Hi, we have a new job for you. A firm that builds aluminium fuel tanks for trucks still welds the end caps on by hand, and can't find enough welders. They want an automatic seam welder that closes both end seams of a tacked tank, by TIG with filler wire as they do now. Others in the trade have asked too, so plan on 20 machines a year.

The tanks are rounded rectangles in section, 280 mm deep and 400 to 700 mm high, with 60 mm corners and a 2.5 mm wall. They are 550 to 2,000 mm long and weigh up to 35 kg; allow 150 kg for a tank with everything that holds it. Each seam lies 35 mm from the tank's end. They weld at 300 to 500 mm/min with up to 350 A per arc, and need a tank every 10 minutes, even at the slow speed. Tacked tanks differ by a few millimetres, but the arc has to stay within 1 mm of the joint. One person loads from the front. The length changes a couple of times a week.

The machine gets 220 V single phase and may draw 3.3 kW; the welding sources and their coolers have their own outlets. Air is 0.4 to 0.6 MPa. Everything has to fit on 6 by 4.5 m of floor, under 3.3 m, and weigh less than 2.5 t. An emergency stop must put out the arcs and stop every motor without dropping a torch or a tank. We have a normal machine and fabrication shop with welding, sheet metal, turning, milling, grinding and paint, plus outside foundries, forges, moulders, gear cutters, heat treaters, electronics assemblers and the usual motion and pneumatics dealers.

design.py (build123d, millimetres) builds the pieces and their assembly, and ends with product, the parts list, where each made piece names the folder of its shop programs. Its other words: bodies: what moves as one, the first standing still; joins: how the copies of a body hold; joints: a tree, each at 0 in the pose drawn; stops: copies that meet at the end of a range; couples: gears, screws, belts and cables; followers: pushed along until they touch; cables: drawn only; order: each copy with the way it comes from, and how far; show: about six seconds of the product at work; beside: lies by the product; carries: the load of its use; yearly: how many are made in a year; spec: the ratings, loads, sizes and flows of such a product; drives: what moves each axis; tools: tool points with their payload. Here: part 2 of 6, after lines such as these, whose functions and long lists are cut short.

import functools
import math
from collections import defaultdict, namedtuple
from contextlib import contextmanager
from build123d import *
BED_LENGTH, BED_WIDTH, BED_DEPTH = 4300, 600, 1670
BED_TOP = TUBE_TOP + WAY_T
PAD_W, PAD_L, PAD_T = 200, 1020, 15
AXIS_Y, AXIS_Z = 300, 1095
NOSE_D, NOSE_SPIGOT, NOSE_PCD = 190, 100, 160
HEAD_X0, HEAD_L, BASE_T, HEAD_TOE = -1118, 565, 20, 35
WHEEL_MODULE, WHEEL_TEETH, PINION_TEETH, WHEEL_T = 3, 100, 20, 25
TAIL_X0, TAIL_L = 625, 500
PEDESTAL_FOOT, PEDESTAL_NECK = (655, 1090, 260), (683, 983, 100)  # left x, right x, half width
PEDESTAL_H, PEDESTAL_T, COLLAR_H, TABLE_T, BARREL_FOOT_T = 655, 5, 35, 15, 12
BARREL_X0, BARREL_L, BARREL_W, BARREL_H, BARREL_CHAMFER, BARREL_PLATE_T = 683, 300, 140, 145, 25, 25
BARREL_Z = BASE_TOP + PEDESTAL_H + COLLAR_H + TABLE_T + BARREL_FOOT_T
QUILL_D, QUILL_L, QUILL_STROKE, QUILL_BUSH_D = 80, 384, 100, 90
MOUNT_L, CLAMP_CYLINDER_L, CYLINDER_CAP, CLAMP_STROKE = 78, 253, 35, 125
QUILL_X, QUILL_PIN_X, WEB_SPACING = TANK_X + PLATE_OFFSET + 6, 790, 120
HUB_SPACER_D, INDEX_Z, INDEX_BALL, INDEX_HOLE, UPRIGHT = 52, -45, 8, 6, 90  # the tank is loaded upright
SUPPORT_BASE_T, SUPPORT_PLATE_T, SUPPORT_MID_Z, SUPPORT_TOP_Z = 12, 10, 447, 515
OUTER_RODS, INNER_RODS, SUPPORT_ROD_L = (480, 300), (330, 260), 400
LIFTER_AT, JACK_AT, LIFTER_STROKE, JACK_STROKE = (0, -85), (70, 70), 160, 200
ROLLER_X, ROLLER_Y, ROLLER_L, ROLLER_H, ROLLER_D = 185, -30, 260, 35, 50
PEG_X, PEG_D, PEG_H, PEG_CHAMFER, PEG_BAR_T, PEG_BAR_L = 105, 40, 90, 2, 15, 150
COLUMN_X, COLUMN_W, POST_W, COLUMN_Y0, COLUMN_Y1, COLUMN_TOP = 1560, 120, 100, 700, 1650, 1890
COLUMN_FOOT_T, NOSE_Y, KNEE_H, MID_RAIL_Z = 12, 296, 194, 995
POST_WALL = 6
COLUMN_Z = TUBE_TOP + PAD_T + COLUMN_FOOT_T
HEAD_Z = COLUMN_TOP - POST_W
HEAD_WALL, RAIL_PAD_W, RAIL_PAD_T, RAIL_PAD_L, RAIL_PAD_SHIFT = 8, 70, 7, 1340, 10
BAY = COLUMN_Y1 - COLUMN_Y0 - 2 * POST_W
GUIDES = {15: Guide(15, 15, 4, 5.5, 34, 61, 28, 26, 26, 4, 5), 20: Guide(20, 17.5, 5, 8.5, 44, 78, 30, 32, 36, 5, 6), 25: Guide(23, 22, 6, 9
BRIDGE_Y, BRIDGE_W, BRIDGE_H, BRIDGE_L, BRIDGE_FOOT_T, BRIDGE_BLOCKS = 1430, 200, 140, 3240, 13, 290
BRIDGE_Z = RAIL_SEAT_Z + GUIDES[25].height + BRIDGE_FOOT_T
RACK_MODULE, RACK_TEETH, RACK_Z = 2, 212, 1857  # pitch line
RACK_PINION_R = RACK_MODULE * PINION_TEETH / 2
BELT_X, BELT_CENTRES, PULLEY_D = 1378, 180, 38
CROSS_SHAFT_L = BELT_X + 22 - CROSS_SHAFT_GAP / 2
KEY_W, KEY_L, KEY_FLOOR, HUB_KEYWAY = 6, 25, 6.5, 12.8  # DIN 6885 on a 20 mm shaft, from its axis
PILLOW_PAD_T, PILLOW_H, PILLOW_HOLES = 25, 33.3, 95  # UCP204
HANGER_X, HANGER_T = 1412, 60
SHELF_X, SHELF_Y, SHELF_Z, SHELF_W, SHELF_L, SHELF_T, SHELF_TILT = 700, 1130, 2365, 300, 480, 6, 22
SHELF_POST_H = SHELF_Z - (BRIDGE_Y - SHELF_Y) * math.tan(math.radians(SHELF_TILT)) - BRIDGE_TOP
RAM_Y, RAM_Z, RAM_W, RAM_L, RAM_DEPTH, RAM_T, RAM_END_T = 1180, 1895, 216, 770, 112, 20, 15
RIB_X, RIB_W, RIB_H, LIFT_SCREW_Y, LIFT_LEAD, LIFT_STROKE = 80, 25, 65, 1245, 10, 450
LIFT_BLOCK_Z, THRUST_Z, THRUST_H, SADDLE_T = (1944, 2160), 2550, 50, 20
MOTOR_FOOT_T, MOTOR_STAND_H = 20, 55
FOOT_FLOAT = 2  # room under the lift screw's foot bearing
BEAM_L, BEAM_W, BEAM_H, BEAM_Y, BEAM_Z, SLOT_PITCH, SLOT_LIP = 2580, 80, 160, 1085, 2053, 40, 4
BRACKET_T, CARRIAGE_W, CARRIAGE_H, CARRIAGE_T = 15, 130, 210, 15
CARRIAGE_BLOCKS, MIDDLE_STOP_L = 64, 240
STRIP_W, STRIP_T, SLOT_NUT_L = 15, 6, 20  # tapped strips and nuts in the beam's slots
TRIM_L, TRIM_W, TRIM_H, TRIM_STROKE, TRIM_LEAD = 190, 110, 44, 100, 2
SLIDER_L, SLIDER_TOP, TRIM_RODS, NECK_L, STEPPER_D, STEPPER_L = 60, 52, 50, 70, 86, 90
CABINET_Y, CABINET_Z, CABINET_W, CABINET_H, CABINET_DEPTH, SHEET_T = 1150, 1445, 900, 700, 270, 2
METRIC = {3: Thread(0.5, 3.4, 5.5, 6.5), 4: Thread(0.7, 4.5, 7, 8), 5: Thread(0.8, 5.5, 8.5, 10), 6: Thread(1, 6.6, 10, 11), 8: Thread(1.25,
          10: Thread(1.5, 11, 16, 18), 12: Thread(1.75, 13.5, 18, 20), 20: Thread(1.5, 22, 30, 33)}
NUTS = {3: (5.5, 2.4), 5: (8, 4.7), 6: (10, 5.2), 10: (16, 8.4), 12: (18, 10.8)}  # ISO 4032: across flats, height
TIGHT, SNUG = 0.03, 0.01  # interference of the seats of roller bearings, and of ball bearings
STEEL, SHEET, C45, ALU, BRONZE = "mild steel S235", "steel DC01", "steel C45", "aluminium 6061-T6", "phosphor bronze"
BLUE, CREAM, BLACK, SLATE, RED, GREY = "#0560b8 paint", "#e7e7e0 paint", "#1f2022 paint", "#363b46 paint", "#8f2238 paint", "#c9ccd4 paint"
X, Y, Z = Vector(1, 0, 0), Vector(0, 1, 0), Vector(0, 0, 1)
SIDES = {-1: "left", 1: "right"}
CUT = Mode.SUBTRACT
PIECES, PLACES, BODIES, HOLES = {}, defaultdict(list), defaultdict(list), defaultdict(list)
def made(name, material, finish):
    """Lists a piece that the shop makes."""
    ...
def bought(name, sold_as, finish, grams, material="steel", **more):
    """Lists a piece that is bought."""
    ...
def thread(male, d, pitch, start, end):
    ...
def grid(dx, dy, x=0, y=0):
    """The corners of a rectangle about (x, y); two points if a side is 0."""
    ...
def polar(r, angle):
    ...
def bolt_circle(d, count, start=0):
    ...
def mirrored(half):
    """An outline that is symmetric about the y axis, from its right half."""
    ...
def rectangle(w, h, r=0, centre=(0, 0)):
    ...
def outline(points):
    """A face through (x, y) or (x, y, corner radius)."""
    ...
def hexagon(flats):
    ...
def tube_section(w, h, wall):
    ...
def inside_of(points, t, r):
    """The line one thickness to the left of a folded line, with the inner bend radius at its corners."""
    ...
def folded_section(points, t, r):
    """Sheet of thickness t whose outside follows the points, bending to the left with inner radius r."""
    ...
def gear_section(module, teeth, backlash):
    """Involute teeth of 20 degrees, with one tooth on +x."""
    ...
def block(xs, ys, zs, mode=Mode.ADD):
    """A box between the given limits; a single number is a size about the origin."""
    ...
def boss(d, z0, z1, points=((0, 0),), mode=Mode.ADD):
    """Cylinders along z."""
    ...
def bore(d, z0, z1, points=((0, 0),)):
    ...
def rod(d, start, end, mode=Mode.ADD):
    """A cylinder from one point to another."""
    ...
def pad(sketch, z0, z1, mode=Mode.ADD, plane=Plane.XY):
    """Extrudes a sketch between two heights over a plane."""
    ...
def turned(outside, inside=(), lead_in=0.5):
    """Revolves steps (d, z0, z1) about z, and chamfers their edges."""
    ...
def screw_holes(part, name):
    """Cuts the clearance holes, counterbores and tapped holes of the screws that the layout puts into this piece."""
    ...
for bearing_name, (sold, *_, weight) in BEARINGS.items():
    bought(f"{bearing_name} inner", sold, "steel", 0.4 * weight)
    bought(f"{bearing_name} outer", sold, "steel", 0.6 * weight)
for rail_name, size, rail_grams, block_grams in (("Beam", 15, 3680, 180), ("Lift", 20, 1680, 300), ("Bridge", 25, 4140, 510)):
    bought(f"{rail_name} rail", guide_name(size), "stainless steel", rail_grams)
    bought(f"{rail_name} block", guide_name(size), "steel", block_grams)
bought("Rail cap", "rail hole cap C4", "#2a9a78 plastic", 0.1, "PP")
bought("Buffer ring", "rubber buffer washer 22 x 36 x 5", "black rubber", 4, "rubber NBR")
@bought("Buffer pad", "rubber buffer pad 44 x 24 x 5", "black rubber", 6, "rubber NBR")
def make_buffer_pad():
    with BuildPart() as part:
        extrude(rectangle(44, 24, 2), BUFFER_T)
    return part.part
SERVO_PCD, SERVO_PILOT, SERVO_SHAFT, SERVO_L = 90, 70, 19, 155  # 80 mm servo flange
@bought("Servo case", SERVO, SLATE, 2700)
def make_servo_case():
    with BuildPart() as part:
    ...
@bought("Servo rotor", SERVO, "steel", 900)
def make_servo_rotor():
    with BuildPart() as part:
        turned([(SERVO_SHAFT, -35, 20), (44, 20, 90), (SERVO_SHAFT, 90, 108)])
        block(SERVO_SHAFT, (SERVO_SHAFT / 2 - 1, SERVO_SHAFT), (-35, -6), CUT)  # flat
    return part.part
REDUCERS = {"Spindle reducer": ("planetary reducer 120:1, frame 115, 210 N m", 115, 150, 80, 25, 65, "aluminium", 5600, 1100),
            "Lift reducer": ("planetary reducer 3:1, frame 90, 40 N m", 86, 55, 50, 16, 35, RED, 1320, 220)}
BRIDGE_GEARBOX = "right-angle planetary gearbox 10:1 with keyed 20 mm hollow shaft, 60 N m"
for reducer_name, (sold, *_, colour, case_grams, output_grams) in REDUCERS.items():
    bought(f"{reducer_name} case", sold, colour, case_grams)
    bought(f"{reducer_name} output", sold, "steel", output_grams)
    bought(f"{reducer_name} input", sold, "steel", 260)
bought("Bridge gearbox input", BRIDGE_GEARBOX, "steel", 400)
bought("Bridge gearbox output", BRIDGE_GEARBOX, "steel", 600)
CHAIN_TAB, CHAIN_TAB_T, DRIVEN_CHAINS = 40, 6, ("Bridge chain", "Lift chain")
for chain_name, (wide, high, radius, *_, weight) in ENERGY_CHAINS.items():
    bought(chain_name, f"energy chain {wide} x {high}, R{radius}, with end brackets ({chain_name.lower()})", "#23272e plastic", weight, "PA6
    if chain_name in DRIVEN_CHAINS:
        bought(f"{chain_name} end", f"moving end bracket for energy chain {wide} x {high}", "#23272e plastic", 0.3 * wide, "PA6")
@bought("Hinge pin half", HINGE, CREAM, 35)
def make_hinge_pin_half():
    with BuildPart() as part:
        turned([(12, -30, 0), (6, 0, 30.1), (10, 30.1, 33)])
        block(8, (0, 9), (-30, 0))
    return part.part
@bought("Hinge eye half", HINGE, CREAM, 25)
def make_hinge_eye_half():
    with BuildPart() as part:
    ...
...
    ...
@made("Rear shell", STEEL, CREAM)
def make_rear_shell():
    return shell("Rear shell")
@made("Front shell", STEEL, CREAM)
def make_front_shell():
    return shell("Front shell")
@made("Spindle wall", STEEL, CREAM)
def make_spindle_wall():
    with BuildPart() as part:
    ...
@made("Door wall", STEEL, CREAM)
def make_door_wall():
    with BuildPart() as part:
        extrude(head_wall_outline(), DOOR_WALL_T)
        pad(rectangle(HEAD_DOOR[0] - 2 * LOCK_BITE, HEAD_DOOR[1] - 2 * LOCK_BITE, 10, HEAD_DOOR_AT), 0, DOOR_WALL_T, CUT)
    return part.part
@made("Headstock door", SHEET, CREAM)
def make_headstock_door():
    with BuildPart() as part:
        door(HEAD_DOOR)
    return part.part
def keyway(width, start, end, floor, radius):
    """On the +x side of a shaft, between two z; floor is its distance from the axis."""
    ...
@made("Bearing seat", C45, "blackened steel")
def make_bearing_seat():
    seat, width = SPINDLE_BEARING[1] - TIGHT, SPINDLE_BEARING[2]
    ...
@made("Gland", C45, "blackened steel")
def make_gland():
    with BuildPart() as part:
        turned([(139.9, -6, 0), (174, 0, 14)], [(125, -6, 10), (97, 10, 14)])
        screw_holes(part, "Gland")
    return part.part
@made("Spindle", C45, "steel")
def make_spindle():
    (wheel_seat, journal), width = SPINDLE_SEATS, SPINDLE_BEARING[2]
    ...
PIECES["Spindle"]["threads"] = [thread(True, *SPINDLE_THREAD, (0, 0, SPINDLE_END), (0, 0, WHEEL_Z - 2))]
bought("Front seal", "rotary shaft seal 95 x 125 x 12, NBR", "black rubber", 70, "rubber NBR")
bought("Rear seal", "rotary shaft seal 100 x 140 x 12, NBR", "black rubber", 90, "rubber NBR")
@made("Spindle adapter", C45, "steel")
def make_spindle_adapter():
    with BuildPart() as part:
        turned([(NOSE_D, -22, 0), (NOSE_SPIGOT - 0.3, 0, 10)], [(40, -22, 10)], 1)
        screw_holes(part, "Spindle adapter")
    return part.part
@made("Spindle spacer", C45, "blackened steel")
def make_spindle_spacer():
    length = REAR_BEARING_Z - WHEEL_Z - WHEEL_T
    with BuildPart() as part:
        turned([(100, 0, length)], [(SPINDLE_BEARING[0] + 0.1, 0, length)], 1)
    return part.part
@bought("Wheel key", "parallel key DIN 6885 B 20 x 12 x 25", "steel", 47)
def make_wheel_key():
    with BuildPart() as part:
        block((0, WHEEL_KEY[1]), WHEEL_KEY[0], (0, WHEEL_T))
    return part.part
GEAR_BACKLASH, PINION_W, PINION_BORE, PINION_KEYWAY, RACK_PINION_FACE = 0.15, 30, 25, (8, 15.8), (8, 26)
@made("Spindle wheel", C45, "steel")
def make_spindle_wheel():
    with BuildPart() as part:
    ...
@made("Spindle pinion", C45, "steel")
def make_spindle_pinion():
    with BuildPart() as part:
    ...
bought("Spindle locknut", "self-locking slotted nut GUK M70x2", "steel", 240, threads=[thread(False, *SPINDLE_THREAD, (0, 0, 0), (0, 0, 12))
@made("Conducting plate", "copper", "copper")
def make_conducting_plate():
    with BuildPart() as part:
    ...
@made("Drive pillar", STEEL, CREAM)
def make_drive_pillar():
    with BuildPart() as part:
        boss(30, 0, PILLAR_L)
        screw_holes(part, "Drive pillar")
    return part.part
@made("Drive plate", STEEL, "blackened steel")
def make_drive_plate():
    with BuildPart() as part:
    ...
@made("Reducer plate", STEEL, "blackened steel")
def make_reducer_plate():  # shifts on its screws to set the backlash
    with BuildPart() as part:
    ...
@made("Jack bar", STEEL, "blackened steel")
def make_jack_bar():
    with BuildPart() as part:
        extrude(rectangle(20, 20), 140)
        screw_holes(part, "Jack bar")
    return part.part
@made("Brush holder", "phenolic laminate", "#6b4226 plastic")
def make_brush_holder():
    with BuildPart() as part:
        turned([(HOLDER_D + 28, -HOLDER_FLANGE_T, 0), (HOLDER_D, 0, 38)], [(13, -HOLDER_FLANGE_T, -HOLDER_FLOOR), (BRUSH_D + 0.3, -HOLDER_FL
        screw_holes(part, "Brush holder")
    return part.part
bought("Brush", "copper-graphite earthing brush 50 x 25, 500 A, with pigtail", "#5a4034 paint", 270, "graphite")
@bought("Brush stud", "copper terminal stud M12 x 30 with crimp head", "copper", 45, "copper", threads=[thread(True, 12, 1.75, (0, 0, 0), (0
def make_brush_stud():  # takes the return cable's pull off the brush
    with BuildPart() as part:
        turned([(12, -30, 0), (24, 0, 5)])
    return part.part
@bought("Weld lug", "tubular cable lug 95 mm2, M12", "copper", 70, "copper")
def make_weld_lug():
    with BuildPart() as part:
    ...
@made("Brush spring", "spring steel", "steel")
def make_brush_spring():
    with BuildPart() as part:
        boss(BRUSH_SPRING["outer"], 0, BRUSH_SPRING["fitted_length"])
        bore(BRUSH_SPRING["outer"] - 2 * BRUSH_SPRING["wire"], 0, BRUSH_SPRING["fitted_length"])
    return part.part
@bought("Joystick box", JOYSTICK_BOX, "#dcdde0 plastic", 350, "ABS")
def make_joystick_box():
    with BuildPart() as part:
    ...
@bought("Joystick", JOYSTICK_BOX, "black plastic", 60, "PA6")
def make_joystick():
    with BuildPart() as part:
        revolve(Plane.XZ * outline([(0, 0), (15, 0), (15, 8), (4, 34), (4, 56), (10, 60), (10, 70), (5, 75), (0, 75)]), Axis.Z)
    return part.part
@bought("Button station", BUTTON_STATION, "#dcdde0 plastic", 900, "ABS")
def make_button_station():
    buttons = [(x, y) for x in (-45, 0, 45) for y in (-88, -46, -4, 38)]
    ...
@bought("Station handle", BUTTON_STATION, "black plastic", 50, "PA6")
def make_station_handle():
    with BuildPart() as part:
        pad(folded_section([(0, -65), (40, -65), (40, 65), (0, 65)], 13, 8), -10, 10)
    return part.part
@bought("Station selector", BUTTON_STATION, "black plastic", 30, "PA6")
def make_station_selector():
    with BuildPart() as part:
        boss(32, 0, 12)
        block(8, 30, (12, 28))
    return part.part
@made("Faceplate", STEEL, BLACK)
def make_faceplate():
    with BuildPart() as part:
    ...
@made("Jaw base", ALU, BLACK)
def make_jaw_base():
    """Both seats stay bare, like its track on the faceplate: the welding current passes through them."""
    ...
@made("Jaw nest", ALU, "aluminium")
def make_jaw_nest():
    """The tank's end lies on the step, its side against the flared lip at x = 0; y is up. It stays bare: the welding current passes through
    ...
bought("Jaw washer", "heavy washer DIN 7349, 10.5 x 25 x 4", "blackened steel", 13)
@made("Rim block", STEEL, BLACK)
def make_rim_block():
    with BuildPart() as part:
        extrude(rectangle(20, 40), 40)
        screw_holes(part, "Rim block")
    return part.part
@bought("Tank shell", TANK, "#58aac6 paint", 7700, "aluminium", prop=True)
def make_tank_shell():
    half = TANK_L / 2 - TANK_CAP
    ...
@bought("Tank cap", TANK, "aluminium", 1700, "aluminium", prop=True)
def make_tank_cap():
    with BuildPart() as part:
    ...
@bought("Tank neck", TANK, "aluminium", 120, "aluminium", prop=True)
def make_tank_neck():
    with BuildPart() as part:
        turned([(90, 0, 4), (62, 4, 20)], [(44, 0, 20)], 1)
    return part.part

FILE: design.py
# ---------------------------------------------------------------- Tailstock

BARREL_PROFILE = [(BARREL_W / 2, 0), (BARREL_W / 2, BARREL_H - BARREL_CHAMFER), (BARREL_W / 2 - BARREL_CHAMFER, BARREL_H), (0, BARREL_H)]
HOOD_T, HOOD_R = 3, 4
BARREL_END_PLAY = 0.5  # to the painted hood, at both sides and the top


def leaning(run):
    """A pedestal plate that leans in by run over the pedestal's height: its angle from upright, and its length."""
    angle = math.atan2(run, PEDESTAL_H)
    return angle, (PEDESTAL_H - PEDESTAL_T * math.sin(angle)) / math.cos(angle)


@made("Tailstock base", STEEL, CREAM)
def make_tailstock_base():
    with BuildPart() as part:
        block((0, TAIL_L), BED_WIDTH, (0, BASE_T))
        pad(rectangle(260, 260, 30, (TAIL_L / 2, 0)), 0, BASE_T, CUT)
        screw_holes(part, "Tailstock base")
    return part.part


@made("Pedestal side", STEEL, CREAM)
def make_pedestal_side():
    (x0, x1, foot), (x2, x3, neck) = PEDESTAL_FOOT, PEDESTAL_NECK
    _, length = leaning(foot - neck)
    with BuildPart() as part:
        extrude(outline([(0, 0), (x1 - x0, 0), (x3 - x0, length), (x2 - x0, length)]), PEDESTAL_T)
        screw_holes(part, "Pedestal side")
    return part.part


def pedestal_end(run):
    """Fits between the two sides."""
    extrude(outline(mirrored([(PEDESTAL_FOOT[2] - PEDESTAL_T - 0.25, 0), (PEDESTAL_NECK[2] - PEDESTAL_T - 0.05, leaning(run)[1])])), PEDESTAL_T)


@made("Pedestal face", STEEL, CREAM)
def make_pedestal_face():
    with BuildPart() as part:
        pedestal_end(PEDESTAL_NECK[0] - PEDESTAL_FOOT[0])
    return part.part


@made("Pedestal back", STEEL, CREAM)
def make_pedestal_back():
    with BuildPart() as part:
        pedestal_end(PEDESTAL_FOOT[1] - PEDESTAL_NECK[1])
        bore(50, 0, PEDESTAL_T, [(0, 520), (170, 90)])  # air hoses
    return part.part


@made("Pedestal collar", STEEL, CREAM)
def make_pedestal_collar():
    with BuildPart() as part:
        extrude(tube_section(BARREL_L, 2 * PEDESTAL_NECK[2], 6), COLLAR_H)
    return part.part


@made("Pedestal table", STEEL, CREAM)
def make_pedestal_table():
    with BuildPart() as part:
        extrude(rectangle(BARREL_L, 2 * PEDESTAL_NECK[2], 9), TABLE_T)
        pad(rectangle(200, 110, 15), 0, TABLE_T, CUT)
        screw_holes(part, "Pedestal table")
    return part.part


@made("Barrel foot", STEEL, CREAM)
def make_barrel_foot():
    with BuildPart() as part:
        extrude(rectangle(BARREL_L, 2 * PEDESTAL_NECK[2], 9), BARREL_FOOT_T)
        screw_holes(part, "Barrel foot")
    return part.part


def barrel_plate(d, play=0):
    """A cross plate of the barrel, about the quill's axis."""
    lowered = [(y, z + BARREL_Z - AXIS_Z) for y, z in BARREL_PROFILE]
    extrude(outline(mirrored(inside_of(lowered, HOOD_T + play, HOOD_R)[:-1])), BARREL_PLATE_T)
    bore(d, 0, BARREL_PLATE_T)


@made("Barrel web", STEEL, CREAM)
def make_barrel_web():
    with BuildPart() as part:
        barrel_plate(QUILL_BUSH_D)
    return part.part


@made("Barrel end", STEEL, CREAM)
def make_barrel_end():
    with BuildPart() as part:
        barrel_plate(56, BARREL_END_PLAY)
        screw_holes(part, "Barrel end")
    return part.part


@made("Barrel hood", STEEL, CREAM)
def make_barrel_hood():
    with BuildPart() as part:
        lying = [(y, BARREL_H - z) for y, z in mirrored(BARREL_PROFILE[:-1])][::-1]
        pad(folded_section(lying, HOOD_T, HOOD_R), -BARREL_L / 2, BARREL_L / 2, plane=Plane.YZ)
    return part.part


@made("Quill bush", BRONZE, "bronze")
def make_quill_bush():
    with BuildPart() as part:
        turned([(QUILL_BUSH_D + 0.1, 0, BARREL_PLATE_T)], [(QUILL_D, 0, BARREL_PLATE_T)], 1)
    return part.part


QUILL_SEATS = (40 + TIGHT, QUILL_D - 0.16)  # the bushes close by 0.09 as they are pressed in
QUILL_BACK = QUILL_PIN_X - QUILL_X - QUILL_STROKE  # the pin's place along the quill, with the piston at its rear cap
QUILL_KEYWAY = (10.2, QUILL_BACK - 8, QUILL_BACK + CLAMP_STROKE + 8, QUILL_D / 2 - 6, 5)  # outlasts the cylinder's stroke


@made("Quill", C45, "steel")
def make_quill():
    with BuildPart() as part:
        turned([(QUILL_SEATS[0], 0, 79), (52, 79, 89), (QUILL_SEATS[1], 89, QUILL_L)], lead_in=1)
        keyway(*QUILL_KEYWAY)
        screw_holes(part, "Quill")
    return part.part


@made("Tail hub", C45, "blackened steel")
def make_tail_hub():
    with BuildPart() as part:
        turned([(110, -90, -18), (NOSE_D, -18, 0), (NOSE_SPIGOT - 0.3, 0, 10)], [(80 - TIGHT, -90, -65), (70, -65, -25), (80 - TIGHT, -25, 10)], 1)
        screw_holes(part, "Tail hub")
    return part.part


@made("Hub spacer", C45, "steel")
def make_hub_spacer():  # is faced to the length that preloads the hub's bearings
    with BuildPart() as part:
        turned([(HUB_SPACER_D, 0, 40)], [(40.2, 0, 40)])
        screw_holes(part, "Hub spacer")
    return part.part


INDEX_PLUNGER = "spring ball plunger M12 x 26, ball 8, stroke 2.5, 66 to 120 N"


@bought("Index plunger", INDEX_PLUNGER, "blackened steel", 14, threads=[thread(True, 12, 1.75, (0, 0, 0.5), (0, 0, 26.5))])
def make_index_plunger():  # z = 0 is the face that its ball runs on
    with BuildPart() as part:
        turned([(12, 0.5, 26.5)])
        bore(INDEX_BALL + 0.1, 0, INDEX_BALL + 0.5)
        pad(hexagon(6), 22, 26.5, CUT)
    return part.part


@bought("Index ball", INDEX_PLUNGER, "steel", 2)
def make_index_ball():
    with BuildPart() as part:
        Sphere(INDEX_BALL / 2, align=(Align.CENTER, Align.CENTER, Align.MIN))
    return part.part


@made("Hub washer", STEEL, "blackened steel")
def make_hub_washer():  # clamps the inner rings and their spacer
    with BuildPart() as part:
        boss(52, 0, 6)
        screw_holes(part, "Hub washer")
    return part.part


@made("Cylinder mount", ALU, SLATE)
def make_cylinder_mount():
    with BuildPart() as part:
        extrude(rectangle(92, 92, 10), MOUNT_L)
        bore(56, 0, MOUNT_L)
        screw_holes(part, "Cylinder mount")
    return part.part


CLAMP_CYLINDER = f"pneumatic cylinder ISO 15552, bore 80, stroke {CLAMP_STROKE}, with a pilot check valve in each port and two reed switches"


@bought("Clamp cylinder caps", CLAMP_CYLINDER, SLATE, 2000, "aluminium")
def make_clamp_cylinder_caps():
    length, cap = CLAMP_CYLINDER_L, CYLINDER_CAP
    with BuildPart() as part:
        for z in (0, length - cap):
            pad(rectangle(94, 94, 8), z, z + cap)
            rod(18, (0, -47, z + cap / 2), (0, -75, z + cap / 2))  # G3/8 push-in throttle
        boss(10, cap, length - cap, grid(72, 72))  # tie rods
        bore(25.1, 0, cap)
        screw_holes(part, "Clamp cylinder caps")
    return part.part


bought("Clamp cylinder barrel", CLAMP_CYLINDER, "aluminium", 500, "aluminium")


@bought("Clamp piston", CLAMP_CYLINDER, "chrome", 1300, threads=[thread(True, 20, 1.5, (0, 0, -186), (0, 0, -146))])
def make_clamp_piston():
    front, back = CYLINDER_CAP + CLAMP_STROKE - QUILL_STROKE, CLAMP_CYLINDER_L - CYLINDER_CAP - QUILL_STROKE
    with BuildPart() as part:
        turned([(20, -186, -146), (25, -146, front), (79.9, front, back)])
    return part.part


@bought("Floating joint", "floating joint M20x1.5", "blackened steel", 600,
        threads=[thread(True, 20, 1.5, (0, 0, 0), (0, 0, -22)), thread(False, 20, 1.5, (0, 0, 60), (0, 0, 16))])
def make_floating_joint():
    with BuildPart() as part:
        turned([(20, -22, 0), (45, 0, 36)])
        pad(outline(bolt_circle(34, 6)), 36, 60)
        bore(20, 16, 60)
    return part.part


HAND_VALVE, VALVE_PORTS = "rotary hand valve 4/3 with detents, G1/4", ((-72, 0), (0, 72))


@bought("Hand valve", HAND_VALVE, "aluminium", 400, "aluminium")
def make_hand_valve():
    with BuildPart() as part:
        extrude(rectangle(62, 62, 6), 36)
        boss(52, 36, 62)
        for x, y in VALVE_PORTS:  # elbow fittings that turn into the pedestal
            rod(15, (0, 0, 20), (x, y, 20))
            boss(20, 1, 32, [(x, y)])
        bore(10.1, 52, 62)
        bore(16.2, 43.9, 52.1)
        screw_holes(part, "Hand valve")
    return part.part


@bought("Valve lever", HAND_VALVE, "#27406e plastic", 60, "PA6")
def make_valve_lever():
    with BuildPart() as part:
        turned([(16, -18, -10), (10, -10, 0.1), (26, 0.1, 16)])
        rod(9, (0, 0, 8), (0, -50, 8))
        rod(18, (0, -50, 8), (0, -88, 8))
    return part.part


# ---------------------------------------------------------------- Loading support


@made("Support base", STEEL, "#34343a paint")
def make_support_base():
    with BuildPart() as part:
        extrude(rectangle(610, BED_WIDTH, 4), SUPPORT_BASE_T)
        pad(rectangle(250, 150, 10, (0, -65)), 0, SUPPORT_BASE_T, CUT)
        bore(40.5, 0, SUPPORT_BASE_T, [*grid(*OUTER_RODS), *grid(*INNER_RODS), JACK_AT])
        screw_holes(part, "Support base")
    return part.part


@made("Support middle", STEEL, "#34343a paint")
def make_support_middle():
    with BuildPart() as part:
        extrude(rectangle(550, 390, 4), SUPPORT_PLATE_T)
        pad(rectangle(130, 170, 10, (-60, 65)), 0, SUPPORT_PLATE_T, CUT)
        bore(40.5, 0, SUPPORT_PLATE_T, [*grid(*INNER_RODS), LIFTER_AT])
        screw_holes(part, "Support middle")
    return part.part


@made("Support top", STEEL, "#34343a paint")
def make_support_top():
    with BuildPart() as part:
        extrude(rectangle(450, 380, 4), SUPPORT_PLATE_T)
        pad(rectangle(170, 160, 10, (0, 35)), 0, SUPPORT_PLATE_T, CUT)
        screw_holes(part, "Support top")
    return part.part


bought("Support rod", "hardened chromed shaft 25 h6 x 400", "chrome", 1540)


@bought("Ball bushing", "flanged linear ball bushing LMF25UU", "steel", 340)
def make_ball_bushing():
    with BuildPart() as part:
        turned([(40, -51, 0), (62, 0, 8)], [(25.05, -51, 8)])
        screw_holes(part, "Ball bushing")
    return part.part


@bought("Rod holder", "flanged shaft holder, bore 25", "blackened steel", 300)
def make_rod_holder():
    with BuildPart() as part:
        turned([(68, 0, 8), (42, 8, 42)], [(25, 0, 42)])
        screw_holes(part, "Rod holder")
    return part.part


LIFTER = "compact pneumatic cylinder, bore 63, stroke 160, with a pilot check valve and throttle in each port and two reed switches"
LIFTER_PORTS, LIFTER_VALVE = ((-24, -30), (0, -LIFTER_STROKE - 45)), 62  # across and up; how far the valves stand out from its axis
JACK = "electric worm screw jack actuator 24 V 60 W, 2.5 kN, stroke 200, self-locking, with limit switches and position potentiometer"


@bought("Lifter body", LIFTER, "aluminium", 2100, "aluminium")
def make_lifter_body():
    length = LIFTER_STROKE + 55
    with BuildPart() as part:
        pad(rectangle(80, 80, 8), -length, 0)
        with PolarLocations(40, 4):  # switch grooves
            with Locations((0, -12, -length / 2), (0, 12, -length / 2)):
                Box(8, 5, length, mode=CUT)
        for x, z in LIFTER_PORTS:
            rod(16, (x, 38, z), (x, LIFTER_VALVE, z))
        bore(63, -length + 15, -20)
        bore(20.1, -20, 0)
        screw_holes(part, "Lifter body")
    return part.part


@bought("Lifter piston", LIFTER, "chrome", 800)
def make_lifter_piston():
    with BuildPart() as part:
        turned([(62.9, -LIFTER_STROKE - 40, -LIFTER_STROKE - 20), (20, -LIFTER_STROKE - 20, SUPPORT_TOP_Z - SUPPORT_MID_Z)])
        screw_holes(part, "Lifter piston")
    return part.part


@bought("Jack body", JACK, BLACK, 4200)
def make_jack_body():
    with BuildPart() as part:
        extrude(rectangle(80, 110, 6), 10)
        boss(70, 10, 60)
        rod(50, (0, -5, 36), (150, -5, 36))  # motor
        boss(38, -JACK_STROKE - 15, 0)  # protecting tube
        bore(30.1, -JACK_STROKE - 10, 0)
        bore(20.1, 0, 70)
        screw_holes(part, "Jack body")
    return part.part


@bought("Jack spindle", JACK, "steel", 900)
def make_jack_spindle():
    with BuildPart() as part:
        turned([(30, -JACK_STROKE - 10, -JACK_STROKE), (20, -JACK_STROKE, SUPPORT_MID_Z - BED_TOP - SUPPORT_BASE_T)])
        screw_holes(part, "Jack spindle")
    return part.part


@made("Roller cheek", STEEL, "#34343a paint")
def make_roller_cheek():
    with BuildPart() as part:
        extrude(outline(mirrored([(28, 0), (28, ROLLER_H + 14, 10)])), SUPPORT_PLATE_T)
        screw_holes(part, "Roller cheek")
    return part.part


ROLLER = "nylon conveyor roller 50 x 260 on ball bearings, with tapped axle"
bought("Roller", ROLLER, "#e4e0d4 plastic", 450, "PA6")


@bought("Roller axle", ROLLER, "steel", 350)
def make_roller_axle():
    with BuildPart() as part:
        turned([(22, 0, 2.9), (15, 2.9, ROLLER_L - 2.9), (22, ROLLER_L - 2.9, ROLLER_L)])
        screw_holes(part, "Roller axle")
    return part.part


@made("Stop peg", "acetal (POM)", "#d9d3ac plastic")
def make_stop_peg():
    with BuildPart() as part:
        turned([(PEG_D, 0, PEG_H)], lead_in=PEG_CHAMFER)
        screw_holes(part, "Stop peg")
    return part.part


@made("Roller skirt", SHEET, "#34343a paint")
def make_roller_skirt():
    with BuildPart() as part:
        block(ROLLER_L, (0, ROLLER_H), (0, SHEET_T))
    return part.part


@made("Peg bar", STEEL, "#34343a paint")
def make_peg_bar():
    with BuildPart() as part:
        extrude(rectangle(PEG_D, PEG_BAR_T), PEG_BAR_L)
        screw_holes(part, "Peg bar")
    return part.part


# ---------------------------------------------------------------- Columns


@made("Column foot", STEEL, BLUE)
def make_column_foot():
    with BuildPart() as part:
        extrude(rectangle(PAD_W, PAD_L - 10, 4), COLUMN_FOOT_T)
        screw_holes(part, "Column foot")
    return part.part


@made("Column post", STEEL, BLUE)
def make_column_post():
    with BuildPart() as part:
        extrude(tube_section(COLUMN_W, POST_W, POST_WALL), HEAD_Z - COLUMN_Z)
        rod(8, (0, 0, 50), (0, POST_W, 50), CUT)  # vent
    return part.part


def drilled_post(name):
    with BuildPart() as part:
        add(make_column_post())
        screw_holes(part, name)
    return part.part


@made("Cabinet post", STEEL, BLUE)
def make_cabinet_post():
    return drilled_post("Cabinet post")


@made("Rear post", STEEL, BLUE)
def make_rear_post():
    return drilled_post("Rear post")


@made("Duct post", STEEL, BLUE)
def make_duct_post():
    return drilled_post("Duct post")


@made("Rail pad", STEEL, BLUE)
def make_rail_pad():  # is milled flat after welding
    with BuildPart() as part:
        extrude(rectangle(RAIL_PAD_L, RAIL_PAD_W), RAIL_PAD_T)
        screw_holes(part, "Rail pad")
    return part.part


@made("Column rail", STEEL, BLUE)
def make_column_rail():
    with BuildPart() as part:
        extrude(tube_section(COLUMN_W, POST_W, 4), BAY)
        rod(8, (30, 0, BAY - 40), (30, POST_W, BAY - 40), CUT)  # vent
    return part.part


def column_head(name, side):
    with BuildPart() as part:
        extrude(tube_section(COLUMN_W, POST_W, HEAD_WALL), COLUMN_Y1 - NOSE_Y)
        rod(60, (0, 0, 130), (-side * COLUMN_W, 0, 130), CUT)  # hand hole in the outer wall
        screw_holes(part, name)
    return part.part


@made("Left column head", STEEL, BLUE)
def make_left_column_head():
    return column_head("Left column head", -1)


@made("Right column head", STEEL, BLUE)
def make_right_column_head():
    return column_head("Right column head", 1)


@made("Head plug", STEEL, BLUE)
def make_head_plug():
    with BuildPart() as part:
        extrude(rectangle(COLUMN_W - 16, POST_W - 16, 5), 10)
        screw_holes(part, "Head plug")
    return part.part


@made("Nose cap", STEEL, BLUE)
def make_nose_cap():
    with BuildPart() as part:
        extrude(rectangle(COLUMN_W, POST_W, 4), 5)
        screw_holes(part, "Nose cap")
    return part.part


@made("Lower panel", STEEL, BLUE)
def make_lower_panel():
    with BuildPart() as part:
        block((0, BAY), (0, MID_RAIL_Z - COLUMN_Z - POST_W), (0, SHEET_T))
    return part.part


@made("Upper panel", STEEL, BLUE)
def make_upper_panel():
    with BuildPart() as part:
        block((0, BAY), (0, HEAD_Z - MID_RAIL_Z - POST_W), (0, SHEET_T))
    return part.part


@made("Box plate", STEEL, BLUE)
def make_box_plate():
    with BuildPart() as part:
        block((0, 355), (0, MID_RAIL_Z - COLUMN_Z - POST_W), (0, POST_WALL))
        screw_holes(part, "Box plate")
    return part.part


@made("Knee cheek", STEEL, BLUE)
def make_knee_cheek():
    with BuildPart() as part:
        extrude(outline([(0, 0), (NOSE_Y - COLUMN_Y0, 0), (NOSE_Y - COLUMN_Y0, -6), (0, -KNEE_H - 6)]), 5)
    return part.part


@made("Knee soffit", STEEL, BLUE)
def make_knee_soffit():
    with BuildPart() as part:
        block(COLUMN_W - 20, (3, round(math.hypot(COLUMN_Y0 - NOSE_Y, KNEE_H))), (0, 5))
    return part.part


@made("Tie", STEEL, BLUE)
def make_tie():
    with BuildPart() as part:
        extrude(tube_section(50, 70, 4), 2 * COLUMN_X + COLUMN_W)
    return part.part


@made("Tie plate", STEEL, BLUE)
def make_tie_plate():
    with BuildPart() as part:
        extrude(rectangle(140, 150, 12), 10)
        screw_holes(part, "Tie plate")
    return part.part


@made("Rail stop", ALU, "aluminium")
def make_rail_stop():
    with BuildPart() as part:
        extrude(rectangle(20, 30), 50)
        screw_holes(part, "Rail stop")
    return part.part


@bought("Rack", "gear rack module 2, 20 x 25 x 1332, hardened and drilled", "blackened steel", 4700)
def make_rack():
    """Teeth point to -y; the pitch line is the x axis, with a gap at the origin."""
    pitch, flank = math.pi * RACK_MODULE, math.tan(math.radians(20))
    half, root, tip = RACK_TEETH * pitch / 2, 1.25 * RACK_MODULE, -RACK_MODULE
    tooth = [(pitch / 4 - root * flank, root), (pitch / 4 - tip * flank, tip), (0.75 * pitch + tip * flank, tip), (0.75 * pitch + root * flank, root)]
    teeth = [(k * pitch - half + x, y) for k in range(RACK_TEETH) for x, y in tooth]
    with BuildPart() as part:
        pad(outline([(-half, root), *teeth, (half, root), (half, 23), (-half, 23)]), -10, 10)
        screw_holes(part, "Rack")
    return part.part


# ---------------------------------------------------------------- Bridge


@made("Bridge tube", STEEL, CREAM)
def make_bridge_tube():
    with BuildPart() as part:
        extrude(tube_section(BRIDGE_W, BRIDGE_H, 5), BRIDGE_L)
        screw_holes(part, "Bridge tube")
    return part.part


@made("Bridge foot", STEEL, CREAM)
def make_bridge_foot():
    with BuildPart() as part:
        extrude(rectangle(240, 400, 5), BRIDGE_FOOT_T)
        screw_holes(part, "Bridge foot")
    return part.part


@made("Bridge end", STEEL, CREAM)
def make_bridge_end():
    with BuildPart() as part:
        extrude(outline(mirrored([(195, 0), (195, 10), (BRIDGE_W / 2 + 5, BRIDGE_H)])), 10)
        pad(rectangle(116, 44, 8, (0, BRIDGE_H - 32)), 0, 10, CUT)  # the leads enter the tube
    return part.part


@made("Bridge gusset", STEEL, CREAM)
def make_bridge_gusset():
    with BuildPart() as part:
        extrude(outline([(0, 0), (0, BRIDGE_H - 8), (-5, BRIDGE_H - 8), (-95, 10), (-95, 0)]), 10)
    return part.part


@made("Saddle pad", STEEL, CREAM)
def make_saddle_pad():
    with BuildPart() as part:
        extrude(rectangle(300, 200, 5), 15)
        screw_holes(part, "Saddle pad")
    return part.part


@made("Gearbox pad", STEEL, CREAM)
def make_gearbox_pad():
    with BuildPart() as part:
        extrude(rectangle(100, 124, 5), 15)
        screw_holes(part, "Gearbox pad")
    return part.part


@made("Pillow pad", STEEL, CREAM)
def make_pillow_pad():
    with BuildPart() as part:
        extrude(rectangle(45, PILLOW_PAD_T), 124)
        screw_holes(part, "Pillow pad")
    return part.part


@made("Chain arm", STEEL, CREAM)
def make_chain_arm():
    with BuildPart() as part:
        extrude(rectangle(180, CHAIN_TAB, 4), 5)
        screw_holes(part, "Chain arm")
    return part.part


@made("Chain post", STEEL, CREAM)
def make_chain_post():
    with BuildPart() as part:
        block(56, (0, 80), (0, 5))
        screw_holes(part, "Chain post")
    return part.part


@made("Shelf post", STEEL, CREAM)
def make_shelf_post():
    with BuildPart() as part:
        extrude(tube_section(200, 100, 4), SHELF_POST_H + 50)
        split(bisect_by=Plane((0, 0, SHELF_POST_H), z_dir=(0, *polar(1, 90 - SHELF_TILT))), keep=Keep.BOTTOM)
        rod(8, (0, 0, 30), (0, 100, 30), CUT)  # vent
    return part.part


@made("Shelf", STEEL, CREAM)
def make_shelf():
    with BuildPart() as part:
        extrude(rectangle(SHELF_W, SHELF_L, 4, (0, SHELF_L / 2)), SHELF_T)
        screw_holes(part, "Shelf")
    return part.part


FEEDER = "open-frame wire feeder 24 V 80 W for 1.0 and 1.2 mm wire, on insulating feet, with spool and hub brake"
SPOOL_AT = (0, 370, 160)


@bought("Feeder", FEEDER, "#e4e4e6 paint", 8000)
def make_feeder():
    with BuildPart() as part:
        pad(rectangle(210, 440, 10, (0, 250)), 0, 14)
        pad(rectangle(160, 150, 18, (0, 125)), 14, 135)  # drive rolls and motor
        block(174, (150, 215), (165, 215))  # control box
        for side in (-1, 1):  # carrying frames
            hoop = folded_section([(270, 14), (250, 225), (60, 205), (35, 14)], 18, 14)
            pad(hoop, side * 96 - 9, side * 96 + 9, plane=Plane.YZ)
        pad(outline([(290, 14), (450, 14), (400, 195, 20), (340, 195, 20)]), -72, -64, plane=Plane.YZ)  # spool bracket
        for d, x0, x1 in ((80, -64, -50), (52, -50, 50), (70, 50, 62)):  # braked hub and its cap
            rod(d, (x0, *SPOOL_AT[1:]), (x1, *SPOOL_AT[1:]))
        rod(26, (50, 50, 90), (50, 20, 90))  # liner outlet
        screw_holes(part, "Feeder")
    return part.part


@bought("Wire spool", FEEDER, "#4c5058 plastic", 6000, "PS")
def make_wire_spool():
    with BuildPart() as part:
        turned([(280, -49.8, -45), (240, -45, 45), (280, 45, 49.8)], [(52.3, -49.8, 49.8)])
    return part.part


GEARBOX_AXIS, GEARBOX_L = PILLOW_PAD_T + PILLOW_H - 15, 130


@bought("Bridge gearbox case", BRIDGE_GEARBOX, "aluminium", 3000, "aluminium")
def make_bridge_gearbox_case():
    with BuildPart() as part:
        extrude(rectangle(86, 124, 5), 10)
        pad(rectangle(86, 86, 6), 10, GEARBOX_L)
        rod(35.1, (-43, 0, GEARBOX_AXIS), (43, 0, GEARBOX_AXIS), CUT)
        rod(60.2, (-25.1, 0, GEARBOX_AXIS), (25.1, 0, GEARBOX_AXIS), CUT)
        bore(40.1, GEARBOX_AXIS, GEARBOX_L)
        bore(SERVO_PILOT, GEARBOX_L - 3.2, GEARBOX_L)
        screw_holes(part, "Bridge gearbox case")
    return part.part


@functools.cache
def make_bridge_gearbox_output():
    with BuildPart() as part:
        turned([(35, -58, -25), (60, -25, 25), (35, 25, 58)], [(20, -58, 58)])
        block((0, HUB_KEYWAY), KEY_W, (-58, 58), CUT)  # keyway
        screw_holes(part, "Bridge gearbox output")
    return part.part


def key_seat(z):
    """The closed keyway for a key whose middle lies at z; the hub shuts the key in."""
    return KEY_W, z - KEY_L / 2 - 0.1, z + KEY_L / 2 + 0.1, KEY_FLOOR, 2.9


CROSS_KEYS, PINION_KEY = (18, CROSS_SHAFT_L - 18), BELT_X + 8 - HANGER_X - HANGER_T


@bought("Shaft key", "parallel key DIN 6885 A 6 x 6 x 25", "steel", 7)
def make_shaft_key():
    """About its shaft's axis."""
    with BuildPart() as part:
        with BuildSketch(Plane.YZ.offset(KEY_FLOOR)):
            SlotOverall(KEY_L, KEY_W, rotation=90)
        extrude(amount=KEY_W)
    return part.part


@made("Cross shaft", C45, "steel")
def make_cross_shaft():  # ground bar, h6
    with BuildPart() as part:
        boss(20, 0, CROSS_SHAFT_L)
        for z in CROSS_KEYS:
            keyway(*key_seat(z))
    return part.part


PILLOW = "pillow block ball bearing UCP204"


@bought("Pillow ring", PILLOW, "steel", 110)
def make_pillow_ring():
    with BuildPart() as part:
        turned([(30, -12.7, 18.3)], [(20, -12.7, 18.3)])
        screw_holes(part, "Pillow ring")
    return part.part


@bought("Pillow block", PILLOW, "#2f4a3c paint", 600, "cast iron")
def make_pillow_block():
    with BuildPart() as part:
        with BuildSketch():
            RectangleRounded(38, 127, 6)
            with Locations(*grid(0, PILLOW_HOLES)):  # the block shifts along these to tension the belt
                SlotOverall(19, 13, rotation=90, mode=CUT)
        extrude(amount=14)
        pad(outline(mirrored([(32, 14), (32, PILLOW_H + 31, 30)])), -10, 10, plane=Plane.YZ)
        rod(30.1, (-20, 0, PILLOW_H), (20, 0, PILLOW_H), CUT)
    return part.part

PIECES["Pillow washer"] = {"bought": "ISO7089 M10", "finish": "zinc steel"}


@bought("Pulley", "flanged timing pulley HTD 5M, 24 teeth, for 15 mm belt, bore 20 with keyway", "aluminium", 70, "aluminium")
def make_pulley():
    with BuildPart() as part:
        turned([(44, -10, -8.5), (PULLEY_D, -8.5, 8.5), (44, 8.5, 10), (36, 10, 22)], [(20, -10, 22)])
        with PolarLocations(PULLEY_D / 2, 24):
            Box(4, 2.6, 17, mode=CUT)
        block((0, HUB_KEYWAY), KEY_W, (-10, 22), CUT)  # keyway
        screw_holes(part, "Pulley")
    return part.part


@bought("Belt", "timing belt HTD 480-5M-15", "black rubber", 30, "rubber")
def make_belt():
    with BuildPart() as part:
        with BuildSketch():
            SlotCenterToCenter(BELT_CENTRES, PULLEY_D + 6, rotation=90)
            SlotCenterToCenter(BELT_CENTRES, PULLEY_D, rotation=90, mode=CUT)
        extrude(amount=7.5, both=True)
    return part.part


NIP_GUARD_T = HANGER_X - BELT_X + 8


@made("Nip guard", ALU, BLACK)
def make_nip_guard():  # fills the belt's loop, so that no finger gets between belt and pulley
    with BuildPart() as part:
        with BuildSketch():
            Rectangle(PULLEY_D - 6, BELT_CENTRES - 46)
            with Locations(*grid(0, BELT_CENTRES)):
                Circle(25, mode=CUT)
        extrude(amount=NIP_GUARD_T)
        block(PULLEY_D, (0, BELT_CENTRES), (NIP_GUARD_T - 5, NIP_GUARD_T), CUT)  # clears the bridge's foot
        screw_holes(part, "Nip guard")
    return part.part


@made("Pinion hanger", ALU, BLACK)
def make_pinion_hanger():
    with BuildPart() as part:
        top = BRIDGE_Z - BRIDGE_FOOT_T - RACK_Z + RACK_PINION_R
        extrude(outline(mirrored([(40, -45, 12), (40, top)])), HANGER_T)
        bore(42 - SNUG, 0, HANGER_T)
        screw_holes(part, "Pinion hanger")
    return part.part


@made("Bearing sleeve", C45, "steel")
def make_bearing_sleeve():  # locates the pinion's bearings
    with BuildPart() as part:
        turned([(41.9, 0, HANGER_T - 24)], [(35, 0, HANGER_T - 24)])
    return part.part


@made("Rack pinion", C45, "steel")
def make_rack_pinion():
    """Cut on its shaft; z = 0 is the shoulder at the outer bearing."""
    with BuildPart() as part:
        turned([(19.97, BELT_X - 10 - HANGER_X - HANGER_T, -HANGER_T), (20 + SNUG, -HANGER_T, 0), (26, 0, 9)])
        pad(gear_section(RACK_MODULE, PINION_TEETH, GEAR_BACKLASH), *RACK_PINION_FACE)
        keyway(*key_seat(PINION_KEY))
    return part.part


bought("Pulley spacer", "spacer ring 20 x 26 x 12", "steel", 20)

# ---------------------------------------------------------------- Lift


@made("Ram plate", ALU, CREAM)
def make_ram_plate():
    with BuildPart() as part:
        block(RAM_W, (0, RAM_L), (0, RAM_T))
        screw_holes(part, "Ram plate")
    return part.part


@made("Ram rib", ALU, "aluminium")
def make_ram_rib():
    with BuildPart() as part:
        extrude(rectangle(RIB_W, RIB_H), RAM_L)
        screw_holes(part, "Ram rib")
    return part.part


def ram_end(name, d):
    """About the ball screw's axis."""
    with BuildPart() as part:
        block(RAM_W, (RAM_Y - LIFT_SCREW_Y, RAM_Y + RAM_DEPTH - LIFT_SCREW_Y), (0, RAM_END_T))
        bore(d, 0, RAM_END_T)
        screw_holes(part, name)
    return part.part


@made("Ram top", ALU, CREAM)
def make_ram_top():
    return ram_end("Ram top", 46)


@made("Ram bottom", ALU, CREAM)
def make_ram_bottom():
    return ram_end("Ram bottom", 26)


@made("Ram cover", SHEET, CREAM)
def make_ram_cover():
    with BuildPart() as part:
        block((0, RAM_DEPTH), (-RAM_END_T, RAM_L + RAM_END_T), (0, SHEET_T))
        screw_holes(part, "Ram cover")
    return part.part


@made("Home dog", STEEL, CREAM)
def make_home_dog():
    with BuildPart() as part:
        extrude(rectangle(16, 30, 2), 8)
    return part.part


@made("Saddle", ALU, CREAM)
def make_saddle():
    with BuildPart() as part:
        extrude(rectangle(300, 310, 5), SADDLE_T)
        screw_holes(part, "Saddle")
    return part.part


@made("Thrust block", ALU, "aluminium")
def make_thrust_block():
    with BuildPart() as part:
        block(90, (RAM_Y + RAM_T - LIFT_SCREW_Y, 35), (0, THRUST_H))
        bore(29, 0, THRUST_H)
        bore(35 - SNUG, THRUST_H - 22, THRUST_H)
        screw_holes(part, "Thrust block")
    return part.part


@made("Thrust cap", STEEL, "blackened steel")
def make_thrust_cap():
    with BuildPart() as part:
        extrude(rectangle(56, 56, 6), 5)
        bore(29, 0, 5)
        screw_holes(part, "Thrust cap")
    return part.part


@made("Foot flange", C45, "#26382c paint")
def make_foot_flange():
    floor = -12 - FOOT_FLOAT
    with BuildPart() as part:
        turned([(48, -26, -12), (84, -12, 0)], [(26, -26, floor), (32, floor, 0)])  # H7: the outer ring of the 6002 floats in it
        screw_holes(part, "Foot flange")
    return part.part


@made("Nut bracket", ALU, "aluminium")
def make_nut_bracket():
    with BuildPart() as part:
        block(80, (-33, RAM_Y + RAM_T + RIB_H + GUIDES[20].height - LIFT_SCREW_Y), (0, 40))
        bore(36, 0, 40)
        screw_holes(part, "Nut bracket")
    return part.part


LIFT_SCREW = "ball screw SFU2010 with flanged nut and machined ends"
LIFT_SCREW_TOP = 2712


@bought("Lift screw", LIFT_SCREW, "steel", 1800, threads=[thread(True, 15, 1, (0, 0, 0), (0, 0, 14))])
def make_lift_screw():
    """z = 0 is the top of the thrust bearings."""
    top = THRUST_Z + THRUST_H
    foot = RAM_Z - RAM_END_T - 3 - top
    with BuildPart() as part:
        turned([(15, foot - 12, foot), (20, foot, -22), (15, -22, 14), (12, 14, LIFT_SCREW_TOP - top)])
        block((-12, -5.5), 12, (LIFT_SCREW_TOP - top - 20, LIFT_SCREW_TOP - top), CUT)  # flat
    return part.part


@bought("Lift nut", LIFT_SCREW, "steel", 380)
def make_lift_nut():
    with BuildPart() as part:
        turned([(58, -10, 0), (35.95, 0, 50)], [(20.1, -10, 50)])
        screw_holes(part, "Lift nut")
    return part.part


bought("Lift locknut", "self-locking slotted nut GUK M15x1", "steel", 12, threads=[thread(False, 15, 1, (0, 0, 0), (0, 0, 10))])
bought("Lift coupling", "bellows coupling 40 x 50, bores 12 and 16", "aluminium", 140, "aluminium")


@made("Motor foot", ALU, SLATE)
def make_motor_foot():
    with BuildPart() as part:
        extrude(rectangle(124, 94, 4), MOTOR_FOOT_T)
        bore(46, 0, MOTOR_FOOT_T)
        screw_holes(part, "Motor foot")
    return part.part


@made("Motor stand", ALU, CREAM)
def make_motor_stand():
    with BuildPart() as part:
        extrude(rectangle(80, 80, 4), MOTOR_STAND_H)
        bore(REDUCERS["Lift reducer"][3], 0, MOTOR_STAND_H)
        rod(16, (0, 0, 30), (-40, 0, 30), CUT)  # reaches the coupling's screw
        screw_holes(part, "Motor stand")
    return part.part


# ---------------------------------------------------------------- Beam and carriages


@made("Beam bracket", ALU, SLATE)
def make_beam_bracket():
    with BuildPart() as part:
        extrude(outline(mirrored([(125, -130), (235, -BEAM_H / 2), (235, BEAM_H / 2), (175, 125), (125, 130)])), BRACKET_T)
        screw_holes(part, "Beam bracket")
    return part.part


@made("Beam", "aluminium 6063-T6", "aluminium")
def make_beam():
    """Slotted profile 80 x 160, slot 8."""
    slot = mirrored([(4.1, 1), (4.1, -SLOT_LIP), (8, -SLOT_LIP), (8, -SLOT_LIP - 7)])
    slots = [Rot(0, 0, turn) * Pos((k - (count - 1) / 2) * SLOT_PITCH, half)
             for turn, count, half in ((0, 2, BEAM_H / 2), (90, 4, BEAM_W / 2), (180, 2, BEAM_H / 2), (270, 4, BEAM_W / 2)) for k in range(count)]
    with BuildPart() as part:
        with BuildSketch():
            Rectangle(BEAM_W, BEAM_H)
            with Locations(*slots):
                Polygon(*slot[::-1], align=None, mode=CUT)
            with Locations(*grid(0, 68)):  # hollows
                Rectangle(51, 63, mode=CUT)
        extrude(amount=BEAM_L)
        screw_holes(part, "Beam")
    return part.part


def slot_strip(name, length):
    """A tapped flat that lies in one of the beam's slots."""
    with BuildPart() as part:
        extrude(rectangle(STRIP_W, STRIP_T), length)
        screw_holes(part, name)
    return part.part


@bought("Slot nut", "profile slot nut M4 for slot 8, 20 x 15 x 6", "zinc steel", 13, threads=[thread(False, 4, 0.7, (0, 0, 0), (0, 0, -STRIP_T))])
def make_slot_nut():  # one for each screw of a beam rail: it slides along the slot to meet its hole
    with BuildPart() as part:
        extrude(rectangle(SLOT_NUT_L, STRIP_W, 1), -STRIP_T)
        bore(GUIDES[15].screw, -STRIP_T, 0)
    return part.part


@made("Bracket strip", STEEL, "zinc steel")
def make_bracket_strip():
    return slot_strip("Bracket strip", 440)


@made("Chain strip", STEEL, "zinc steel")
def make_chain_strip():
    return slot_strip("Chain strip", 200)


@made("Beam end", ALU, "#6b707a paint")
def make_beam_end():
    """Stands forward of the rails and stops the carriage."""
    with BuildPart() as part:
        extrude(rectangle(BEAM_W + 24, BEAM_H + 4, 3), 12)
        screw_holes(part, "Beam end")
    return part.part


@made("Middle stop", ALU, "aluminium")
def make_middle_stop():  # keeps the left cross trim's motor 5 clear of the right carriage
    with BuildPart() as part:
        extrude(rectangle(MIDDLE_STOP_L, 40, 1, (0, 30)), 10)
        screw_holes(part, "Middle stop")
    return part.part


@made("Carriage plate", ALU, RED)
def make_carriage_plate():
    with BuildPart() as part:
        extrude(rectangle(CARRIAGE_W, CARRIAGE_H, 3), CARRIAGE_T)
        screw_holes(part, "Carriage plate")
    return part.part


@made("Clamp block", STEEL, "blackened steel")
def make_clamp_block():
    with BuildPart() as part:
        extrude(rectangle(40, 20), 50)
        screw_holes(part, "Clamp block")
    return part.part


@bought("Clamp lever", "adjustable clamping lever M8x35 with brass tip", "black plastic", 70, threads=[thread(True, 8, 1.25, (0, 0, 0), (0, 0, -35))])
def make_clamp_lever():
    with BuildPart() as part:
        turned([(8, -35, 0), (18, 0, 36)])
        rod(11, (0, 0, 26), (62, 0, 52))
    return part.part


CHAIN_BRACKET_T = 4


@made("Chain bracket", STEEL, BLACK)
def make_chain_bracket():
    with BuildPart() as part:
        pad(folded_section([(0, 99), (0, 0), (68, 0)], CHAIN_BRACKET_T, CHAIN_BRACKET_T), -15, 15, plane=Plane.YZ)
        screw_holes(part, "Chain bracket")
    return part.part


@made("Tail chain bracket", STEEL, CREAM)
def make_tail_chain_bracket():
    with BuildPart() as part:
        pad(folded_section([(0, 122), (0, 0), (48, 0)], CHAIN_BRACKET_T, CHAIN_BRACKET_T), -20, 20, plane=Plane.YZ)
        screw_holes(part, "Tail chain bracket")
    return part.part


HOSE_ROD, ROD_SUNK = {"d": 10, "upright": 160, "lean": 48, "radius": 80, "arm": 365, "thread": 27}, 15
ROD_WAY = Vector(math.sin(math.radians(HOSE_ROD["lean"])), 0, math.cos(math.radians(HOSE_ROD["lean"])))
HANGER_L, HANGER_SWING = 145, {-1: -55, 1: 0}
HANGER_AT = Vector(HOSE_ROD["radius"] * (1 - ROD_WAY.Z), 0, HOSE_ROD["upright"] + HOSE_ROD["radius"] * ROD_WAY.X) + ROD_WAY * (HOSE_ROD["arm"] - 20)

@made("Hose rod", "alloy steel 42CrMo4", "blackened steel")
def make_hose_rod():
    d, upright, lean, radius, arm, _ = HOSE_ROD.values()
    with BuildPart() as part:
        with BuildLine(Plane.XZ):
            Line((0, 0), (0, upright))
            bend = CenterArc((radius, upright), radius, 180, -lean)
            PolarLine(bend @ 1, arm, 90 - lean)
        with BuildSketch():
            Circle(d / 2)
        sweep()
    return part.part


PIECES["Hose rod"]["threads"] = [thread(True, HOSE_ROD["d"], METRIC[HOSE_ROD["d"]].pitch, (0, 0, 0), (0, 0, HOSE_ROD["thread"]))]
ROD_SOCKETS = {s: Vector(s * 56, CARRIAGE_H / 2, NUTS[HOSE_ROD["d"]][0] / 2) for s in SIDES}
PIECES["Carriage plate"]["threads"] = [thread(False, HOSE_ROD["d"], METRIC[HOSE_ROD["d"]].pitch, p, p - (ROD_SUNK + 3) * Y) for p in ROD_SOCKETS.values()]


@bought("Hose hanger", "sprung hose hanger with clip for 10 mm rod", "steel", 60)
def make_hose_hanger():
    with BuildPart() as part:
        rod(16, ROD_WAY * -8, ROD_WAY * 8)
        turned([(4, -128, -105), (16, -105, -25), (4, -25, 0)])
        rod(40, (0, -6, -HANGER_L), (0, 6, -HANGER_L))
        rod(32, (0, -6, -HANGER_L), (0, 6, -HANGER_L), CUT)
        rod(HOSE_ROD["d"], ROD_WAY * -20, ROD_WAY * 20, CUT)
    return part.part


# A trim slide runs along x, with its motor at +x and its base on z = 0.
TRIM_AXIS, TRIM_POCKET = TRIM_H / 2, TRIM_STROKE + SLIDER_L
TRIM_SCREWS, SLIDER_SCREWS = grid(TRIM_L - 15, TRIM_W - 15), grid(44, TRIM_RODS)
KEEPER_SCREWS, NECK_FOOT_SCREWS, NECK_FOOT_T = grid(74, 28), grid(60, 24), 8
KEEPER_T, TRIM_SHIM = 6, (16, 21.9, 0.5)
TRIM_NUT_D, TRIM_NUT_FLANGE, TRIM_BUSH = 18, (34, 4), (10.02, 17, 26)
TRIM_POCKET_W, TRIM_SWITCH_X, TRIM_SWITCH_LEAD = 92, 50, -16


def along_trim(d, x0, x1, y=0):
    rod(d, (x0, y, TRIM_AXIS), (x1, y, TRIM_AXIS), CUT)


@made("Trim housing", ALU, SLATE)
def make_trim_housing():
    with BuildPart() as part:
        extrude(rectangle(TRIM_L, TRIM_W, 3), TRIM_H)
        pad(rectangle(TRIM_POCKET, TRIM_POCKET_W, 9), 4, TRIM_H, CUT)
        along_trim(22 - SNUG, -TRIM_L / 2, 0)  # bearing
        along_trim(TRIM_NUT_FLANGE[0] + 1, 0, TRIM_L / 2)  # room for the nut's flange
        for side in (-1, 1):
            along_trim(10, -TRIM_L / 2, TRIM_L / 2, side * TRIM_RODS / 2)
        screw_holes(part, "Trim housing")
    return part.part


@made("Trim slider", ALU, SLATE)
def make_trim_slider():
    with BuildPart() as part:
        block(SLIDER_L, 74, (6, 39))
        for side in (-1, 1):
            block(SLIDER_L, (side * (TRIM_RODS / 2 - 6), side * (TRIM_RODS / 2 + 6)), (39, SLIDER_TOP))
            along_trim(TRIM_BUSH[1], -SLIDER_L, SLIDER_L, side * TRIM_RODS / 2)
        along_trim(TRIM_NUT_D, -SLIDER_L, SLIDER_L)
        screw_holes(part, "Trim slider")
    return part.part


@made("Trim cover", "aluminium 5052-H32", SLATE)
def make_trim_cover():
    with BuildPart() as part:
        extrude(rectangle(TRIM_L, TRIM_W, 3), SHEET_T)
        for centre in grid(0, TRIM_RODS):
            pad(rectangle(TRIM_POCKET + 4, 14, 1, centre), 0, SHEET_T, CUT)
        screw_holes(part, "Trim cover")
    return part.part


@made("Trim keeper", "aluminium 5052-H32", SLATE)
def make_trim_keeper():
    """Closes the housing's end, and takes the screw's thrust on the bearing's outer ring."""
    with BuildPart() as part:
        extrude(rectangle(TRIM_W - 6, TRIM_H, 2), KEEPER_T)
        bore(18, 0, KEEPER_T)
        screw_holes(part, "Trim keeper")
    return part.part


@made("Trim table", ALU, SLATE)
def make_trim_table():
    with BuildPart() as part:
        extrude(rectangle(TRIM_L, TRIM_W, 3), 10)
        screw_holes(part, "Trim table")
    return part.part


@made("Neck foot", ALU, SLATE)
def make_neck_foot():
    """Bolts the motor's neck to the housing; it is tightened with the slider at this end, so that the screw centres it."""
    with BuildPart() as part:
        extrude(rectangle(76, TRIM_H, 2), NECK_FOOT_T)
        bore(18, 0, NECK_FOOT_T)
        screw_holes(part, "Neck foot")
    return part.part


@made("Motor neck", ALU, SLATE)
def make_motor_neck():
    shoulder = NECK_FOOT_T + 7
    with BuildPart() as part:
        turned([(43, NECK_FOOT_T, NECK_L - 8), (STEPPER_D, NECK_L - 8, NECK_L)], [(22 - SNUG, NECK_FOOT_T, shoulder), (18, shoulder, 23), (28, 23, NECK_L)])
        rod(8, (0, 0, 30), (30, 0, 30), CUT)  # reaches the coupling's screw
        screw_holes(part, "Motor neck")
    return part.part


TRIM_SCREW, STEPPER = "lead screw Tr12x2 with flanged bronze nut and machined ends, self-locking", "round stepper motor 86, 2 N m, 3 A, face with 4 x M4 on 70"
bought("Trim rod", "hardened ground shaft 10 h6 x 190", "chrome", 117)
bought("Trim bush", "compact linear ball bushing KH1026", "steel", 15)
bought("Trim shim", "shim ring DIN 988 16 x 22 x 0.5", "steel", 0.7)
bought("Trim coupling", "beam coupling 25 x 30, bores 8 and 10", "aluminium", 30, "aluminium")


@bought("Trim nut", TRIM_SCREW, "bronze", 55, "bronze")
def make_trim_nut():
    with BuildPart() as part:
        turned([(TRIM_NUT_D - 0.05, -26, 0), (TRIM_NUT_FLANGE[0], 0, TRIM_NUT_FLANGE[1])], [(12.1, -26, TRIM_NUT_FLANGE[1])])
        screw_holes(part, "Trim nut")
    return part.part


@bought("Trim switch", "inductive proximity switch 8 x 8 x 40 for all metals, range 2 mm, 24 V PNP", "stainless steel", 12)
def make_trim_switch():  # senses the slider over the last 14 of its stroke
    with BuildPart() as part:
        block(40, 8, (0, 8))
        screw_holes(part, "Trim switch")
    return part.part


@bought("Trim screw", TRIM_SCREW, "steel", 170)
def make_trim_screw():
    end, shoulder = TRIM_SHIM[2] - TRIM_L / 2, TRIM_L / 2 + NECK_FOOT_T
    with BuildPart() as part:
        turned([(8, end, end + 7), (12, end + 7, shoulder), (8, shoulder, TRIM_L / 2 + 39)])
        block((3.5, 8), 8, (TRIM_L / 2 + 25, TRIM_L), CUT)  # flat
    return part.part


@bought("Stepper case", STEPPER, "#2b2f38 paint", 1100)
def make_stepper_case():
    with BuildPart() as part:
        turned([(STEPPER_D - 1, 12, 44), (STEPPER_D - 3, 44, 46), (STEPPER_D - 1, 46, STEPPER_L - 12)], [(46, 12, STEPPER_L - 12)])
    return part.part


@bought("Stepper flange", STEPPER, "aluminium", 170, "aluminium")
def make_stepper_flange():
    with BuildPart() as part:
        turned([(27.95, -2, 0), (STEPPER_D, 0, 12)], [(10.1, -2, 12)])
        screw_holes(part, "Stepper flange")
    return part.part
